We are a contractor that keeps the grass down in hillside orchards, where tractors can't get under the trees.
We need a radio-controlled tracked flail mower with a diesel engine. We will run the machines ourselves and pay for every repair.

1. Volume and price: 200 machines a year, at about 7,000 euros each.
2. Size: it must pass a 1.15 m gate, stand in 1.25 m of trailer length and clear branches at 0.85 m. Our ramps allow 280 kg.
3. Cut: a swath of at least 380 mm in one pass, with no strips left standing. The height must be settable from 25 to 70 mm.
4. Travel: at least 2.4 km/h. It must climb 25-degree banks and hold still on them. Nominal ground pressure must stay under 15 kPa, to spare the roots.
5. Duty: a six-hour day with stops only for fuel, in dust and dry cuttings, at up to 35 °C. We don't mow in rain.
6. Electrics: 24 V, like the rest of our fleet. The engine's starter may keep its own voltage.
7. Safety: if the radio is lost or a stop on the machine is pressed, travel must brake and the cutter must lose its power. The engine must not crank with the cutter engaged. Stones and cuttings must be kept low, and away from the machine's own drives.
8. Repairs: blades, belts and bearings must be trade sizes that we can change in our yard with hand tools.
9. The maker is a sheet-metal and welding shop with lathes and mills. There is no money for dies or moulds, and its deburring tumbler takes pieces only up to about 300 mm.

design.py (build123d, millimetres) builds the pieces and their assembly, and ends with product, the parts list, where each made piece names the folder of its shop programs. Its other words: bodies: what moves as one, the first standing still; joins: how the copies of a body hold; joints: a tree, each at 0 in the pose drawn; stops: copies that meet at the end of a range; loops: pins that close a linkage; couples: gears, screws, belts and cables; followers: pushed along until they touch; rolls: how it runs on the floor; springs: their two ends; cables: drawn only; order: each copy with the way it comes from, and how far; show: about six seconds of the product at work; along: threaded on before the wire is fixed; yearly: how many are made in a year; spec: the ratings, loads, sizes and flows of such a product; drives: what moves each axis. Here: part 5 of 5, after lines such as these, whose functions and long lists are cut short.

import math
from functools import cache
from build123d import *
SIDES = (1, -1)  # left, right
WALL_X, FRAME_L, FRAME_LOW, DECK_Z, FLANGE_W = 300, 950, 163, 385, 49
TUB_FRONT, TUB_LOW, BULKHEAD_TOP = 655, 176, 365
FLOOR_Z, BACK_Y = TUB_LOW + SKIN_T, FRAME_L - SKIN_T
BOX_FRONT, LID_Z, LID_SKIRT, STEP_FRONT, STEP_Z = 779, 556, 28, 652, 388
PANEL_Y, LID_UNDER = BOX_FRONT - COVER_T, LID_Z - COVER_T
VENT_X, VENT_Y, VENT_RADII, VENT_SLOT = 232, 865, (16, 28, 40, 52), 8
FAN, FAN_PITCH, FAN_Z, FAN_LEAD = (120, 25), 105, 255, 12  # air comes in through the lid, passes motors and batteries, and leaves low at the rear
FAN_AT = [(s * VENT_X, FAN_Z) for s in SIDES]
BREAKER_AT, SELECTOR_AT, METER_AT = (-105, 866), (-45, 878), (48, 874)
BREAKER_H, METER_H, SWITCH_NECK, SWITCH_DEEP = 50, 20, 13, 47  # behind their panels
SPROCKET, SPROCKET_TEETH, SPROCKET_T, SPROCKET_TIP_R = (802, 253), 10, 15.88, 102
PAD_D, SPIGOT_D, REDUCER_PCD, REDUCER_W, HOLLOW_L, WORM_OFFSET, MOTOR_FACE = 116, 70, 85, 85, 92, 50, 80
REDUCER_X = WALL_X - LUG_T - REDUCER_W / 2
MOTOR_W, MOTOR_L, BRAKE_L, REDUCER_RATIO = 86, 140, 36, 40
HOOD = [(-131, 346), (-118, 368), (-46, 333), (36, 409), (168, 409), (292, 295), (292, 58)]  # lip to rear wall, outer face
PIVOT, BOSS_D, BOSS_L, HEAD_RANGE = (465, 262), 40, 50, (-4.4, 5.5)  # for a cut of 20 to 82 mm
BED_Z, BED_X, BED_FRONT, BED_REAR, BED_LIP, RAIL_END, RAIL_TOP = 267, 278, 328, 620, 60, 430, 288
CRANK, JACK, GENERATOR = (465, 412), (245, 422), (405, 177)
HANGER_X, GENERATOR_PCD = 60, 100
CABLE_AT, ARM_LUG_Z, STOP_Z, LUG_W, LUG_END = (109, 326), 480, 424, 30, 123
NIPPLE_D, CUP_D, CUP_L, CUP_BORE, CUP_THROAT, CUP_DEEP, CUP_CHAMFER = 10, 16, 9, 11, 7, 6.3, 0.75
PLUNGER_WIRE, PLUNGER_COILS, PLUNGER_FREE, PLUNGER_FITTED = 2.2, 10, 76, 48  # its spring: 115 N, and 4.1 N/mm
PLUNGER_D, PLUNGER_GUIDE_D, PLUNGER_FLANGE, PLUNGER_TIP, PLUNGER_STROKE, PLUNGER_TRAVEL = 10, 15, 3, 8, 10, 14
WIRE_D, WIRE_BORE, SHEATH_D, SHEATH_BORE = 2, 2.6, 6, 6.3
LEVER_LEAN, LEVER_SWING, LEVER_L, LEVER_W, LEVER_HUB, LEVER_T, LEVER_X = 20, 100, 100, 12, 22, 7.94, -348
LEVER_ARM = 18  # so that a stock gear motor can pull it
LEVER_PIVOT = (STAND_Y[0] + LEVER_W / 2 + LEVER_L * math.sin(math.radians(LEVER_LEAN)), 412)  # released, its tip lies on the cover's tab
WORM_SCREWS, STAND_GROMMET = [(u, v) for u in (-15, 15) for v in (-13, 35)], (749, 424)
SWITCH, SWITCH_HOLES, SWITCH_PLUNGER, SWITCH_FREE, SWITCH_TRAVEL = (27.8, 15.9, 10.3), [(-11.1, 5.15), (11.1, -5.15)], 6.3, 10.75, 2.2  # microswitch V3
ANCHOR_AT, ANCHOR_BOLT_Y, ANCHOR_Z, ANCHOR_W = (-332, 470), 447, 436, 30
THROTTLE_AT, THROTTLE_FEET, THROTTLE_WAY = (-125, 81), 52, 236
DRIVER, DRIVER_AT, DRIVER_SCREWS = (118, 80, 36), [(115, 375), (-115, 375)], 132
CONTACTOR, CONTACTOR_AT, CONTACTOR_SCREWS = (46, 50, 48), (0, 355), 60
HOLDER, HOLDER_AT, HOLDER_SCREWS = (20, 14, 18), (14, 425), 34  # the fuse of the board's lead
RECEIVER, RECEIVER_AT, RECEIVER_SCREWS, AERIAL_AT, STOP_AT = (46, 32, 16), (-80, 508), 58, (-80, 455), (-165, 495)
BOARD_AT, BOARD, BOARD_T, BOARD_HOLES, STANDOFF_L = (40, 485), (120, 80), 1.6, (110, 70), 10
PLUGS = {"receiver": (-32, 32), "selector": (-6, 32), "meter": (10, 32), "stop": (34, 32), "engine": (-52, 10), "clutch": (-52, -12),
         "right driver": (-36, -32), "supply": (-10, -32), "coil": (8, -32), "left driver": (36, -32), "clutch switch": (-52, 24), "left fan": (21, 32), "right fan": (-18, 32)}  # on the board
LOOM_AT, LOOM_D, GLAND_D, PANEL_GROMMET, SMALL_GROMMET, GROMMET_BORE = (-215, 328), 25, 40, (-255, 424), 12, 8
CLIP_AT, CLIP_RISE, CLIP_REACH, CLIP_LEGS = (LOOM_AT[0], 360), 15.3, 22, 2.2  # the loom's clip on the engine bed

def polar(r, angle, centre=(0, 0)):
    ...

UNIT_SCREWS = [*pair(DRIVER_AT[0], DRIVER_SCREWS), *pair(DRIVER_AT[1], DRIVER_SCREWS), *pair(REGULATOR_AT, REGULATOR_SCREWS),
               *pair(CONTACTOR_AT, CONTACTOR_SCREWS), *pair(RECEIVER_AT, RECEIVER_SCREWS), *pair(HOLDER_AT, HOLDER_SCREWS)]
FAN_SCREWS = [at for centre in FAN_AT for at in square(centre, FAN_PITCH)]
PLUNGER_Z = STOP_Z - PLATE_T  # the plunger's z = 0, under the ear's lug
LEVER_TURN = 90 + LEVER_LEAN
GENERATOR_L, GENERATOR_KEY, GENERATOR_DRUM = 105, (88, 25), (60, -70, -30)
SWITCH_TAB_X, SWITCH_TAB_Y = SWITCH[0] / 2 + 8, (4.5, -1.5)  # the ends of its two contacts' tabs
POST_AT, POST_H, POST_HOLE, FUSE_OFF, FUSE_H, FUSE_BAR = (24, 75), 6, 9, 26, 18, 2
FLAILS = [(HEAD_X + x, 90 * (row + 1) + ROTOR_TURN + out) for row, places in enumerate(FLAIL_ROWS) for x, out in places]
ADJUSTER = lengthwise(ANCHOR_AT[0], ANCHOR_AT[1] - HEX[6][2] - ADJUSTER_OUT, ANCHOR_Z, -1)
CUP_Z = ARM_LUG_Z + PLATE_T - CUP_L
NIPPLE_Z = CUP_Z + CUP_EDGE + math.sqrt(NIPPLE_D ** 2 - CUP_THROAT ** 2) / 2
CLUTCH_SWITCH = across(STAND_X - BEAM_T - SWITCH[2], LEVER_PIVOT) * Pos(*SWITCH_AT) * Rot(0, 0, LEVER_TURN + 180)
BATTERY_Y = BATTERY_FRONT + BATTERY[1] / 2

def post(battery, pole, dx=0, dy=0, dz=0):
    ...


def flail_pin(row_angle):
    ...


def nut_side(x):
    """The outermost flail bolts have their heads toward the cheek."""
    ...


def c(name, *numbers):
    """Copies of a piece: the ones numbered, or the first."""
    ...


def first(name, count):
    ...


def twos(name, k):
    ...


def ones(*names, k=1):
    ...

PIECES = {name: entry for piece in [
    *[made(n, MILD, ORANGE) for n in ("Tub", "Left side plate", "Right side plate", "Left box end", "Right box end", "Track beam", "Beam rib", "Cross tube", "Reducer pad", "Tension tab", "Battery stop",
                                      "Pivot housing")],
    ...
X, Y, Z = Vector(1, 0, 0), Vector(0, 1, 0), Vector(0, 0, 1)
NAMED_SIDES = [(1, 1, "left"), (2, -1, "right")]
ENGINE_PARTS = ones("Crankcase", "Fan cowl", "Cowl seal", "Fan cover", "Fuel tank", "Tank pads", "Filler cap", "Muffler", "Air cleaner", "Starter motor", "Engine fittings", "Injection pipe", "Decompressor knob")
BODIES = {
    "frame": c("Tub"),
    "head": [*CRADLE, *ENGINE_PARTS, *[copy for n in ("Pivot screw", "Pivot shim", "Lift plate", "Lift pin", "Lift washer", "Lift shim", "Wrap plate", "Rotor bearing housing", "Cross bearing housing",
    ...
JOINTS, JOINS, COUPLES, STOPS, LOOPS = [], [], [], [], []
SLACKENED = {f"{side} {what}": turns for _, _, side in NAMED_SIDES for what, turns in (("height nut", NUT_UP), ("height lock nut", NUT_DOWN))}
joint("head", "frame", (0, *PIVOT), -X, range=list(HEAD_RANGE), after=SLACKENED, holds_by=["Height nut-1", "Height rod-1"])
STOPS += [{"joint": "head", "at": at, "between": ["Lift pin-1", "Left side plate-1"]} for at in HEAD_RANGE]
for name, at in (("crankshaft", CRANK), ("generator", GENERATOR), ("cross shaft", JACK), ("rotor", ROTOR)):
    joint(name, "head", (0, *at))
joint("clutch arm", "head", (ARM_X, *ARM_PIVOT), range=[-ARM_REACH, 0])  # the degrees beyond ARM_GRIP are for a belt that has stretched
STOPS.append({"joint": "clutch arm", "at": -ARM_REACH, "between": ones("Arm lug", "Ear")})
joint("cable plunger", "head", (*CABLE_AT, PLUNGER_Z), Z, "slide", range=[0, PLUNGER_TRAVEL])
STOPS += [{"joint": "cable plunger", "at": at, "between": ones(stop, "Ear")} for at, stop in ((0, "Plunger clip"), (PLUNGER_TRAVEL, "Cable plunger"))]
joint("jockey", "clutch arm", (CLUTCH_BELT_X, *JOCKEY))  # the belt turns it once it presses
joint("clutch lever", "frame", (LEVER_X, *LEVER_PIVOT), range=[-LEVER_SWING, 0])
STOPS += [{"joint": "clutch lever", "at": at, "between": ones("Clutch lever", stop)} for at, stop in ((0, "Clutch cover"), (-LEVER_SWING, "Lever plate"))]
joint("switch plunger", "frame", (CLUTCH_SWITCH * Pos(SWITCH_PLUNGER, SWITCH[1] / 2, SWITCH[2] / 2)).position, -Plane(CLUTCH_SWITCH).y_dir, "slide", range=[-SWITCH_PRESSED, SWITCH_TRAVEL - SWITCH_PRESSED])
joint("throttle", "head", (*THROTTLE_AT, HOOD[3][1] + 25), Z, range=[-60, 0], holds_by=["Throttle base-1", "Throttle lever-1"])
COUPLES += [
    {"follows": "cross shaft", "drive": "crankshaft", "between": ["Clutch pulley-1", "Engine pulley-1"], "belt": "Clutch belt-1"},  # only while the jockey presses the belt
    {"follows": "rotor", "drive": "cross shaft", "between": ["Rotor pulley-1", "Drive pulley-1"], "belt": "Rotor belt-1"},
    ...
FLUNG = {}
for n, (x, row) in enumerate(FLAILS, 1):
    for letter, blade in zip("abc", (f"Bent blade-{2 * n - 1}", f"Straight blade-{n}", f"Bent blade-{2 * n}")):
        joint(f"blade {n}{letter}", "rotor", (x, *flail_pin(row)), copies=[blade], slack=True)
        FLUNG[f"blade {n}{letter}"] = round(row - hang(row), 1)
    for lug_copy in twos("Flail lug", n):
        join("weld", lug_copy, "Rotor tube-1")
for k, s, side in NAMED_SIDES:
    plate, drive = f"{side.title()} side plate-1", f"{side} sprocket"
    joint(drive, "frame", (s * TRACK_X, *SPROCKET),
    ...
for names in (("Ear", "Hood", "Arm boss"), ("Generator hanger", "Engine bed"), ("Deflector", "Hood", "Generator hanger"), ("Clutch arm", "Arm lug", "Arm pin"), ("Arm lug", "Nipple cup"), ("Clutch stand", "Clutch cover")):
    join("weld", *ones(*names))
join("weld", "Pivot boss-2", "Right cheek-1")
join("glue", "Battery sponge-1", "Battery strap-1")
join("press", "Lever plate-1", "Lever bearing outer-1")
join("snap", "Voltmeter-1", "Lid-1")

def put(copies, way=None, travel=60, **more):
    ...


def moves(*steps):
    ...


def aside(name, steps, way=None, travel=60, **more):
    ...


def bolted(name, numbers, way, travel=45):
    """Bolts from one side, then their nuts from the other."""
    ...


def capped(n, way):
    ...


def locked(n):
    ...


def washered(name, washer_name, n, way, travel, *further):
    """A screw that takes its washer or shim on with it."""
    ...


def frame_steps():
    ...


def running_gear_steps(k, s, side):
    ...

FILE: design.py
def rotor_steps():
    steps = [put(c("Rotor tube")), put(c("Left stub"), X, 20), put(c("Right stub"), -X, 20)]
    steps += [put(twos("Flail lug", n), Vector(0, *polar(1, row)), 30) for n, (x, row) in enumerate(FLAILS, 1)]
    for n, (x, row) in sorted(enumerate(FLAILS, 1), key=lambda flail: flail_pin(flail[1][1])[1]):  # from the lowest up
        out, way = Vector(0, *polar(1, row)), X * nut_side(x)
        away = (out if out.Z > -0.5 else Y) * 200
        stack = [put(c("Flail bush", n)), put(c("Straight blade", n), X, 15), put(c("Bent blade", 2 * n - 1), X, 15), put(c("Bent blade", 2 * n), -X, 15)]
        steps += [*aside(f"flail {n}", stack, out, 110), put(c("Flail bolt", n), path=moves(way * -41, away)), put(c("Flail nut", n), path=moves(way * 16, away))]
    return steps


def head_steps():
    steps = [put(c("Hood")), put(c("Deflector"), Y), put(c("Ear"), Z), put(c("Arm boss"), X, 40), put(c("Right cheek"), -X), put(c("Left cheek"), X),
             *aside("bed", [put(c("Engine bed")), put(c("Generator hanger"), -Z)], Y, 300)]
    for k, s, side in NAMED_SIDES:
        steps += aside(f"{side} pivot", [put(c("Pivot plate", k)), put(c("Pivot boss", k), X * -s, 20)], X * s)
    for k, s, side in NAMED_SIDES:
        steps += [*aside(f"{side} lift post", [put(c("Lift plate", k)), put(c(f"{side.title()} lift post"), X * s)], X * s), *bolted("Lift plate", (2 * k - 1, 2 * k), -X)]
    steps += [put(ones("Throttle base", "Throttle lever"), Z), put(first("Throttle screw", 2), Z, 16), put(first("Throttle nut", 2), -Z, 400), *aside("rotor", rotor_steps(), -Z, 260)]
    for k, s, side in NAMED_SIDES:
        steps += [put(c("Wrap plate", k), -Z, 200), put(ones("Rotor bearing housing", "Rotor bearing ring", k=k), X * s, 80),
                  *[put(twos("Rotor bearing nut", m), path=moves(X * s * -2, Y * w * 80, Z * -300)) for m, w in zip((2 * k - 1, 2 * k), SIDES)],  # held in a spanner until their teeth bite
                  put(c("Rotor bearing bolt", *range(4 * k - 3, 4 * k + 1)), X * s, 45), *locked(k + 2)]
    return steps + [
        put(c("Arm bush", 1), -X, 15), put(c("Arm bush", 2), X, 15),
        put(ones("Cross bearing housing", "Cross bearing ring"), X, 30), put(first("Cross bearing bolt", 2), -X, 25), put(first("Cross bearing nut", 2), path=moves(X * 25, Z * 200)),
        put(c("Cross shaft"), X, 200), *[put(c("Cross shim", n), X, 70) for n in (1, 2)],
        put(ones("Cross bearing housing", "Cross bearing ring", k=2), X, 70), *bolted("Cross bearing", (3, 4), -X, 25), *locked(5), *locked(6),
        put([*first("Pulley key", 2), "Rotor key-1"], path=moves(Y * 10, Z * 350)),
        *aside("clutch arm", [put(c("Clutch arm")), put(ones("Arm lug", "Arm pin"), X, 15), put(c("Nipple cup"), Z, 15), put(ones("Jockey sleeve", "Jockey drum"), -X, 20), *bolted("Jockey", (1,), -X, 55)], -X, 60),
        put(c("Arm clip"), Z, 20), *aside("cable plunger", [put(c("Cable plunger")), put(c("Plunger spring"), Z, 60)], path=moves(Z * -12, Y * 60, Z * 200)), put(c("Plunger clip"), X, 25),
        put(c("Clutch spring"), Y, 40), put(c("Cable nipple"), Z, 15),
        put(c("Clutch pulley"), -X, 45), *capped(3, -X), put(c("Drive pulley"), X, 40), *capped(4, X), put(c("Rotor pulley"), X, 40), *capped(5, X),
        put(ones("Clip band", "Clip liner"), Z), *bolted("Clip", (1,), Z, 20), put([*ENGINE_PARTS, "Crankshaft-1"], Y, 400), *[step for n in range(1, 5) for step in washered("Engine bolt", "Engine washer", n, -Z, 100, Y * 300)],
        put(c("Engine nut", 1, 3), path=moves(Z * 18, Y * -40, Z * 50, (Z - Y) * 200)), put(c("Engine nut", 2, 4), path=moves(Z * 18, Y * 200)),
        put(ones("Generator case", "Generator rotor"), path=moves(X * -60, Y * 100, Z * -220)), *[step for n in range(1, 5) for step in washered("Generator bolt", "Generator washer", n, X, 28, Y * 90, Z * -200)],
        put(["Long key-5", "Pulley key-3"], Y, 10),
        put(c("Engine pulley"), X, 75), put(c("Generator pulley", 1), path=moves(X * 38, Z * 300)), put(c("Generator pulley", 2), path=moves(X * 38, Y * 100, Z * -300)), *capped(6, X), *capped(7, X),
        put(ones("Rotor belt", "Clutch belt", "Generator belt"), in_place="wound"),  # endless belts, laid over the slackened pulleys
        *aside("guard", [put(c("Belt guard")), put(c("Belt keeper"), -X, 20), put(c("Keeper bolt"), -X, 25), put(c("Keeper washer"), X, 20), put(c("Keeper nut"), X, 20),
                         put(c("Belt shield"), Z, 20), *bolted("Shield", (1, 2), -Z, 16)], path=moves(X * 54, Z * 22, X * 20, Z * 260)),
        *bolted("Guard", (1, 2), Z, 20)]


def hanging_steps(k, s, side):
    return [*washered("Pivot screw", "Pivot shim", k, X * s, 90), put(c("Lift washer", k), X * s),
            *aside(f"{side} height rod", [put(c("Lift eye", k)), put(c("Height rod", k), Z, 10), put(c("Height lock nut", k), Z, 80)], path=[[0, 0, -65], list(X * s * 60)]),
            *washered("Lift pin", "Lift shim", k, X * s, 65), put(c("Height washer", k), Z, 65), put(c("Height nut", k), Z, 65)]


def switch_steps(name, grip, way):
    return [put(ones(f"{name} body", f"{name} {grip}"), way), put(c(f"{name} nut"), -way, 15), put(c(f"{name} contacts"), -way, 15)]


ORDER = [
    *frame_steps(), *[put(ones("Fan frame", "Fan rotor", "Fan leads", k=k), path=moves(Y * -40, Z * 400)) for k in (1, 2)], put(first("Fan screw", len(FAN_SCREWS)), Y, 16),
    *[step for side in NAMED_SIDES for step in running_gear_steps(*side)],
    put([*first("Motor driver", 2), *ones("Charge regulator", "Contactor", "Receiver", "Board fuse")], path=moves(Y * -60, Z * 400)),
    put(first("Unit screw", len(UNIT_SCREWS)), Y, 16), put(first("Unit nut", len(UNIT_SCREWS)), path=moves(Y * -60, Z * 400)),
    put(first("Standoff", 4), -Y, 10), put(first("Standoff screw", 4), Y, 12), put(c("Control board"), -Y, 20), put(first("Board screw", 4), -Y, 10),
    *switch_steps("Stop button", "head", Y), put(c("Aerial"), Y, 20), put(c("Aerial nut"), -Y, 14), put(c("Loom gland"), Y, 20), put(c("Gland nut"), -Y, 15),
    *[put(c("Stop sponge", k), path=moves(Y * s * -20, Z * 400)) for k, s, _ in NAMED_SIDES], *[put(c("Battery", n), Z, 400) for n in (1, 2, 3)],
    *aside("strap", [put(c("Battery strap")), put(c("Battery sponge"), -Z, 200)], Z, 400), *bolted("Strap", (1, 2), Z, 20),
    put(ones("Starter fuse", "Drive fuse"), Z, 300), put(first("Fuse screw", 2), Z, 12),
    *aside("front panel", [put(c("Front panel")), put(c("Panel grommet"), Y, 20)], Z, 200), put(c("Cover screw", 1, 3), -Y, 14), put(c("Cover screw", 2, 4), Z, 14),
    *aside("head", head_steps(), Z, 600), *[step for side in NAMED_SIDES for step in hanging_steps(*side)],
    put(c("Pulley cowl"), Z, 110), *bolted("Cowl", (1, 2), -Z, 24), put(c("Cable anchor"), Z, 20), put(c("Anchor bolt"), Z, 28), put(c("Anchor nut"), path=moves(Z * -17, X * -60)),
    *aside("adjuster", [put(c("Cable adjuster")), put(c("Adjuster nut", 1), Y, 30)], -Y, 25), put(c("Adjuster nut", 2), Y, 20),
    *aside("clutch drive", [put(c("Clutch stand")), put(c("Clutch cover"), -Y, 100), *[put(c("Stand bolt", n), path=moves(Z * 20, Y * 100)) for n in (1, 2)],
                            put(ones("Clutch gearbox", "Clutch motor", "Clutch motor tags", "Clutch motor shaft"), Y, 80),
                            *aside("lever plate", [put(c("Lever plate")), put(ones("Lever bearing outer", "Lever bearing inner"), -X, 20)], -X, 20), put(first("Clutch motor screw", 4), -X, 14),
                            put(ones("Clutch switch", "Clutch switch plunger"), -X, 20), *[step for n in (1, 2) for step in washered("Switch screw", "Switch washer", n, -X, 16)],
                            put(c("Clutch lever"), -X, 20), put(c("Lever set screw"), Vector(0, *polar(-1, LEVER_TURN)), 9), put(c("Cover grommet"), X, 10)], Z, 150), put(c("Stand nut", 1, 2), -Z, 12),
    *aside("lid", [put(c("Lid")), put(ones("Breaker", "Breaker toggle"), -Z, 35), put(first("Breaker screw", 2), Z, 12), *switch_steps("Selector", "knob", Z),
                   put(c("Voltmeter"), Z, 25)], Z, 80),
    *[put(twos("Lid screw", k), X * s, 18) for k, s, _ in NAMED_SIDES],
    put(first("Track", 2), in_place="wound"),  # endless tracks, levered on while the idlers are slid back
]


def run(body, *corners, bend=None):
    """A stretch of cable that is tied to one body, by the corners of its way."""
    return body, [Vector(p) for p in corners], bend


def cable(d, colour, *runs):
    """Corners are rounded to four diameters unless a run asks for more; between two runs the cable hangs free."""
    through = []
    for body, points, bend in runs:
        legs = [b - a for a, b in zip(points, points[1:])]
        cuts = [0, *[(bend or 4 * d) * math.tan(math.radians(a.get_angle(b)) / 2) for a, b in zip(legs, legs[1:])], 0]
        room = [1, *[min(1, leg.length / (a + b + 1e-9)) for leg, a, b in zip(legs, cuts, cuts[1:])], 1]
        cuts = [cut * min(a, b) for cut, a, b in zip(cuts, room, room[1:])]
        edges = []
        for start, leg, after, a, b in zip(points, legs, [*legs[1:], None], cuts, cuts[1:]):
            way, corner = leg.normalized(), start + leg
            edges += [Edge.make_line(start + way * a, corner - way * b)] if leg.length - a - b > 0.4 else []
            edges += [Edge.make_tangent_arc(corner - way * b, way, corner + after.normalized() * b)] if b > 0.2 else []
        marks = [(edge, share) for edge in edges for share in ((0,) if edge.geom_type == GeomType.LINE else (0, 0.5))] + [(edges[-1], 1)]
        through += [[body, [round(v, 2) for v in edge @ share], [round(v, 3) for v in edge % share]] for edge, share in marks]
    return {"d": d, "finish": colour if colour == "steel" else f"{colour} rubber", "through": through}


def wire(d, colour, *corners):
    return cable(d, colour, run("frame", *corners))


def terminal(at, size, dx, way, lead):
    """Where a cable leaves the upper (way 1) or lower strip of a unit on the rear wall, and a corner lead further out."""
    return [(at[0] + dx, BACK_Y - size[2] / 2, at[1] + way * (size[1] / 2 + 8 + out)) for out in (0, lead)]


def driver_terminal(s, dx, way, lead):
    return terminal(DRIVER_AT[s < 0], DRIVER, s * dx, way, lead)


def plug(name, lead=28, dx=0):
    return [(BOARD_AT[0] + PLUGS[name][0] + dx, BACK_Y - STANDOFF_L - BOARD_T - out, BOARD_AT[1] + PLUGS[name][1]) for out in (0, lead)]


def loom(d, colour, dx, dz, inside, outside):
    """In one sleeve through the bulkhead's gland, and in a slack bow over the cradle's pivot to the clip on the bed."""
    x, high, low = LOOM_AT[0] + dx, LOOM_AT[1] + dz, BED_Z + CLIP_RISE + dz
    return cable(d, colour, run("frame", *inside(x, high), (x, TUB_FRONT - 16, high)), run("head", (x, CLIP_AT[1] + 12, low), *outside(x, low)))


def through_grommets(dz):
    """Out through the front panel, and into the clutch drive's cover."""
    return [(x, y, PANEL_GROMMET[1] + dz) for x, y in ((-180, 796), (PANEL_GROMMET[0], 796), (PANEL_GROMMET[0], STAND_GROMMET[0]), (-322, STAND_GROMMET[0]))]


def fuse_top(battery, dx=0, dz=0):
    return post(battery, 1, dx, -FUSE_OFF, FUSE_H + dz)


BREAKER_LOW, SOCKET_Y, SOCKET_Z = LID_UNDER - BREAKER_H, SPROCKET[0] + WORM_OFFSET + MOTOR_W / 2 + 11, SPROCKET[1] + MOTOR_FACE + 87
LINE, LOAD = [(BREAKER_AT[0] - 9, BREAKER_AT[1] + s * 30) for s in (-1, 1)]
LEVER_EYE = Vector(LEVER_X, *polar(LEVER_ARM, LEVER_TURN, LEVER_PIVOT))
ANCHOR_EYE, WIRE_KNEE = Vector(*ANCHOR_AT, ANCHOR_Z), LEVER_EYE - X * (LEVER_T + 9)  # the wire's Z end hooks through the lever; its bend is drawn wide
TO_ARM = [(-240, 282, 350), (-190, 298, 322), (-80, 306, 295), (*CABLE_AT, 295), (*CABLE_AT, 358)]
FROM_ANCHOR = [ANCHOR_EYE - Y * 40, (-344, 350, 425), (-340, 300, 414)]
FUSE_Y = fuse_top(0)[1]
SWITCH_LEAD = [(CLUTCH_SWITCH * Pos(SWITCH_TAB_X + out, sum(SWITCH_TAB_Y) / 2, SWITCH[2] / 2)).position for out in (0, 10)]
THROTTLE_OUT = [(*polar(r, THROTTLE_WAY, THROTTLE_AT), HOOD[3][1] + 25) for r in (62, 70)]

# Supply rails
#   24 V, 80 A rated and 160 A peak: two 12 V 20 Ah batteries in series, a 150 A fuse on their post; breaker 125 A and contactor 200 A by 25 mm2; 10 mm2 on to each driver.
#   27.4 V, 55 A: the generator feeds the drives through its regulator, and through the same fuse floats the batteries, which at that voltage need no limit on their current.
#   24 V, 5 A: from the breaker's load side through a 7.5 A fuse beside the contactor to the control board (J1): voltmeter (J7), two fans (J13, J14), and all that follows the stop button.
#   5 V, 0.5 A: the board's converter: microcontroller and receiver (J3). The microcontroller's program is not part of this design.
#   12 V, 150 A cranking: the third battery, a 200 A fuse on its post, charged by the engine's own coil: starter; 25 mm2.
# Each track motor: three phases from its driver (40 A, 80 A peak, 6 mm2), Hall sensors and brake by a second cable; the drivers take speed, direction and enable from J4 and J5.
# Engine: J10 switches the starter relay and, on one feed, the fuel valve and the injection pump's stop solenoid (0.7 A); both let fuel through only while fed. The selector (J6) arms the radio.
# Stop button (J8): one contact feeds the contactor's coil (J9) and the clutch motor's bridge (J11, DRV8871, limited to 0.64 A), the other the fuel valve, the stop solenoid and the starter relay.
#   Without power both brakes close. The starter relay's feed also passes the clutch switch (J12), so the engine cranks only with the clutch released; the controller reads it too.
# The board's plugs are JST, and only those with one pin-out are alike: XH 2 for meter and fans, XH 3 receiver, XH 4 drivers, PH 2 selector, VH 2 supply, VH 3 clutch motor,
#   and locking XA plugs for contactor coil (2), clutch switch (3), stop button (4) and engine (5). With all its loads on, the board draws 2.6 A.
# The leads to the lid lie in loops, so that it lifts 250 mm or more and can be laid beside the box.
# The cables' ring lugs and plugs are not drawn
CABLES = [
    wire(9, "red", post(1, 1, dz=4.5), post(2, -1, dz=4.5)),
    wire(9, "red", fuse_top(2, 4), fuse_top(2, 4, 42), (185, FUSE_Y, 412), (185, FUSE_Y, 472), (*LINE, 472), (*LINE, BREAKER_LOW)),
    wire(9, "red", (*LOAD, BREAKER_LOW), (*LOAD, 446), (-150, 812, 446), (40, 812, 446), *terminal(CONTACTOR_AT, CONTACTOR, -11, 1, 52)[::-1]),
    *[wire(7, "red", *terminal(CONTACTOR_AT, CONTACTOR, s * 10, -1, 28), *driver_terminal(s, -40, -1, 33)[::-1]) for s in SIDES],
    wire(7, "black", post(1, -1), post(1, -1, dz=48), (-105, 870, 400), (-105, 870, 285), *driver_terminal(-1, -10, -1, 42)[::-1]),
    wire(7, "black", post(1, -1, dy=6, dz=-1.5), (-24, 868, 350.5), (105, 866, 350.5), (105, 870, 285), *driver_terminal(1, -10, -1, 42)[::-1]),
    wire(6, "red", (15, 925, 284), (15, 877, 284), (15, 877, 405), fuse_top(2, -4, 35), fuse_top(2, -4)),
    wire(6, "black", (-15, 925, 284), (-15, 895, 284), (-70, 895, 250), *driver_terminal(-1, 5, -1, 77)[::-1]),
    *[wire(11, "black", *driver_terminal(s, 35, -1, 27), (s * 150, 903, 235), (s * REDUCER_X, SOCKET_Y, 235), (s * REDUCER_X, SOCKET_Y, SOCKET_Z - 20)) for s in SIDES],
    *[wire(6, "grey", *driver_terminal(s, 35, 1, 42), (s * REDUCER_X, SOCKET_Y, 465), (s * REDUCER_X, SOCKET_Y, SOCKET_Z + 20)) for s in SIDES],
    wire(3, "red", *terminal(CONTACTOR_AT, CONTACTOR, 3, 1, 8), *[(HOLDER_AT[0], BACK_Y - HOLDER[2] / 2, HOLDER_AT[1] - HOLDER[1] / 2 - out) for out in (8, 0)]),
    wire(3, "red", *plug("supply", dx=-2), *[(HOLDER_AT[0], BACK_Y - HOLDER[2] - out, HOLDER_AT[1]) for out in (22, 0)]),
    wire(3, "black", *plug("supply", 20, 2), *driver_terminal(1, -45, 1, 17)[::-1]),
    wire(4, "black", *plug("coil"), (45, 908, 370), (CONTACTOR[0] / 2, 908, 370)),
    wire(5, "grey", *plug("left driver"), (105, 908, 470), *driver_terminal(1, 15, 1, 47)[::-1]),
    wire(5, "grey", *plug("right driver"), (-45, 908, 465), *driver_terminal(-1, -15, 1, 42)[::-1]),
    wire(4, "grey", *plug("receiver", 31), (-32, 904, 518), (-32, 939, 518), (RECEIVER_AT[0] + RECEIVER[0] / 2, 939, 518)),
    wire(3, "black", (AERIAL_AT[0], FRAME_L - 12, AERIAL_AT[1]), (AERIAL_AT[0], 915, AERIAL_AT[1]), (RECEIVER_AT[0], 915, RECEIVER_AT[1]), (RECEIVER_AT[0], BACK_Y - RECEIVER[2], RECEIVER_AT[1])),
    wire(4, "grey", *plug("selector"), (30, 800, 494), (SELECTOR_AT[0] - 10, 800, 494), (SELECTOR_AT[0] + 5, 892, 494), (SELECTOR_AT[0] + 5, 892, LID_Z - SWITCH_DEEP)),
    wire(4, "grey", *plug("meter"), (55, 805, 500), (150, 805, 520), (150, METER_AT[1], 520), (*METER_AT, 520), (*METER_AT, LID_Z - METER_H)),
    *[wire(3, "black", *plug(f"{side} fan", 20), (plug(f"{side} fan")[0][0], 915, 540), (s * VENT_X, 940, 540), (s * VENT_X, 940, 345), (s * VENT_X, BACK_Y - 1.6, FAN_Z + FAN[0] / 2 + FAN_LEAD))
      for _, s, side in NAMED_SIDES],
    wire(5, "yellow", *plug("stop", 40), (50, 862, 470), (STOP_AT[0] + 5, 862, STOP_AT[1] - 14), (STOP_AT[0] + 5, FRAME_L - SWITCH_DEEP, STOP_AT[1] - 14)),
    wire(4, "black", *plug("clutch"), (-50, 850, 428), *through_grommets(1.6), (-322, STAND_GROMMET[0], 508), (-323.6, LEVER_PIVOT[0] + 10.6, 508)),
    wire(3, "grey", *plug("clutch switch", 20), (-28, 900, 470), (-58, 858, 420), *through_grommets(-2.1), (-316, STAND_GROMMET[0], 389.5), (-310, 715, 389.5), (-310, 668, 389.5), (-350, 668, 400), *SWITCH_LEAD[::-1]),
    loom(11, "black", 0, -6.2, lambda x, z: [(0, 925, 203.5), (0, 875, 203.5), (-165, 875, 203.5), (-180, 790, z), (x, 735, z)],
         lambda x, z: [(x, 308, z), (x + 20, 308, 180), (-150, GENERATOR[0], 180), (HANGER_X - GENERATOR_L, GENERATOR[0], 182)]),
    loom(9, "red", -5, 3, lambda x, z: [fuse_top(0), fuse_top(0, dz=40), (-196, FUSE_Y, 410), (-196, FUSE_Y, 350), (x, 745, z)],
         lambda x, z: [(x, 316, z), (-110, 304, 335), (-45, 300, 400), (-14, 290, 475), (-20, 308, 518)]),
    loom(9, "black", 5, 3, lambda x, z: [post(0, -1, dx=-6, dz=-1), (-150, BATTERY_Y + POST_AT[1], 351), (-172, 780, 345), (x, 730, z)],
         lambda x, z: [(x, 322, z), (-98, 318, 325), (-50, 314, 395), (-15, 325, 442)]),
    loom(6, "grey", 0, 9, lambda x, z: [*plug("engine"), (-30, 850, 490), (-180, 850, 470), (-180, 850, 375), (-185, 780, 355), (x, 725, z)],
         lambda x, z: [(x, 332, z), (-190, 329, 310), (-125, 331, 325), (11, 366, 370), (11, 366, 512)]),
    cable(8, "black", run("head", (-100, 632, 570), (-100, 632, 525), (-62, 628, 472))),  # fuel hose
    cable(6, "black", run("head", *THROTTLE_OUT), run("frame", (-318, 60, 398), (-322, 110, 392), (-329, 290, 389), (-326, 380, 445), bend=150),
          run("head", (-308, 560, 497), (-255, 640.5, 505), (-75, 640.5, 495), bend=70)),  # the throttle cable's sheath; its wire, which sets the governor, is not drawn
    cable(SHEATH_D, "black", run("frame", (ADJUSTER * Pos(0, 0, 3)).position, *FROM_ANCHOR, bend=200), run("head", *TO_ARM, bend=60),
          run("cable plunger", (*CABLE_AT, PLUNGER_Z - PLUNGER_FITTED), (*CABLE_AT, PLUNGER_Z))),  # the clutch cable's sheath

    cable(WIRE_D, "steel", run("clutch lever", LEVER_EYE, WIRE_KNEE, WIRE_KNEE + (ANCHOR_EYE - WIRE_KNEE) * 0.06), run("frame", ANCHOR_EYE + Y * 24, *FROM_ANCHOR, bend=200),
          run("head", *TO_ARM, bend=60), run("cable plunger", (*CABLE_AT, PLUNGER_Z - PLUNGER_FITTED), (*CABLE_AT, PLUNGER_Z + PLUNGER_TIP)),
          run("clutch arm", (*CABLE_AT, CUP_Z), (*CABLE_AT, NIPPLE_Z + NIPPLE_D / 2))),
]

product = {
    "name": "Radio-controlled tracked diesel flail mower",
    "yearly": 200,
    "pieces": PIECES, "bodies": BODIES, "joins": JOINS, "joints": JOINTS, "stops": STOPS, "loops": LOOPS, "couples": COUPLES, "cables": CABLES, "order": ORDER,
    "springs": [{"copy": "Clutch spring-1", "from": ["head", [*CABLE_AT, STOP_Z]], "to": ["clutch arm", [*CABLE_AT, ARM_LUG_Z]]},
                {"copy": "Plunger spring-1", "from": ["cable plunger", [*CABLE_AT, PLUNGER_Z - PLUNGER_FITTED]], "to": ["head", [*CABLE_AT, PLUNGER_Z]]}],
    "followers": [{"joint": "switch plunger", "between": ones("Clutch switch plunger", "Clutch lever"), "toward": -1}],
    "rolls": {"along": [0, -1, 0], "wheels": [["left sprocket", "Sprocket-1"], ["right sprocket", "Sprocket-2"]]},
    "drives": [
        *[{"joint": f"{side} sprocket", "by": ones("Motor stator", "Motor rotor", k=k), "rated": 70, "peak": 140, "speed": 450, "brake": True} for k, _, side in NAMED_SIDES],  # 2.7 km/h; 66 N m climb 30 degrees
        {"joint": "crankshaft", "by": ["Crankcase-1", "Crankshaft-1"], "rated": 11.7, "peak": 13, "speed": 21600},
        {"joint": "clutch lever", "by": ["Clutch gearbox-1", "Clutch motor shaft-1"], "rated": 3.5, "peak": 3.7, "speed": 48},  # the board limits its current
    ],
    "show": [
        {"move": SLACKENED, "seconds": 0.4},
        {"move": {"head": HEAD_RANGE[1]}, "seconds": 0.7},
        {"move": {"head": 0}, "seconds": 0.5},
        {"move": {**dict.fromkeys(SLACKENED, 0), "throttle": -60, "clutch lever": -LEVER_SWING}, "seconds": 2.1},
        {"move": {"crankshaft": 360, **FLUNG}, "seconds": 0.6},
        {"move": {"crankshaft": 2160, "roll": 500, "left fan": 1440, "right fan": 1440}, "seconds": 2.4, "steady": True},
    ],
    "spec": {"size": [1000, 1100, 750], "grams": 225000, "volts": 24,
             "flows": [{"of": "air", "in": [*polar(VENT_RADII[2], 20, (x, VENT_Y)), LID_UNDER], "out": [x + polar(VENT_RADII[2], 20)[0], BACK_Y + 1, z + polar(VENT_RADII[2], 20)[1]]} for x, z in FAN_AT],
             "loads": [{"on": "Engine bed-1", "newtons": 1300, "way": [0, 0, -1]}, {"joint": "rotor", "newton_metres": 30}, {"joint": "left sprocket", "newton_metres": 140}]},
}
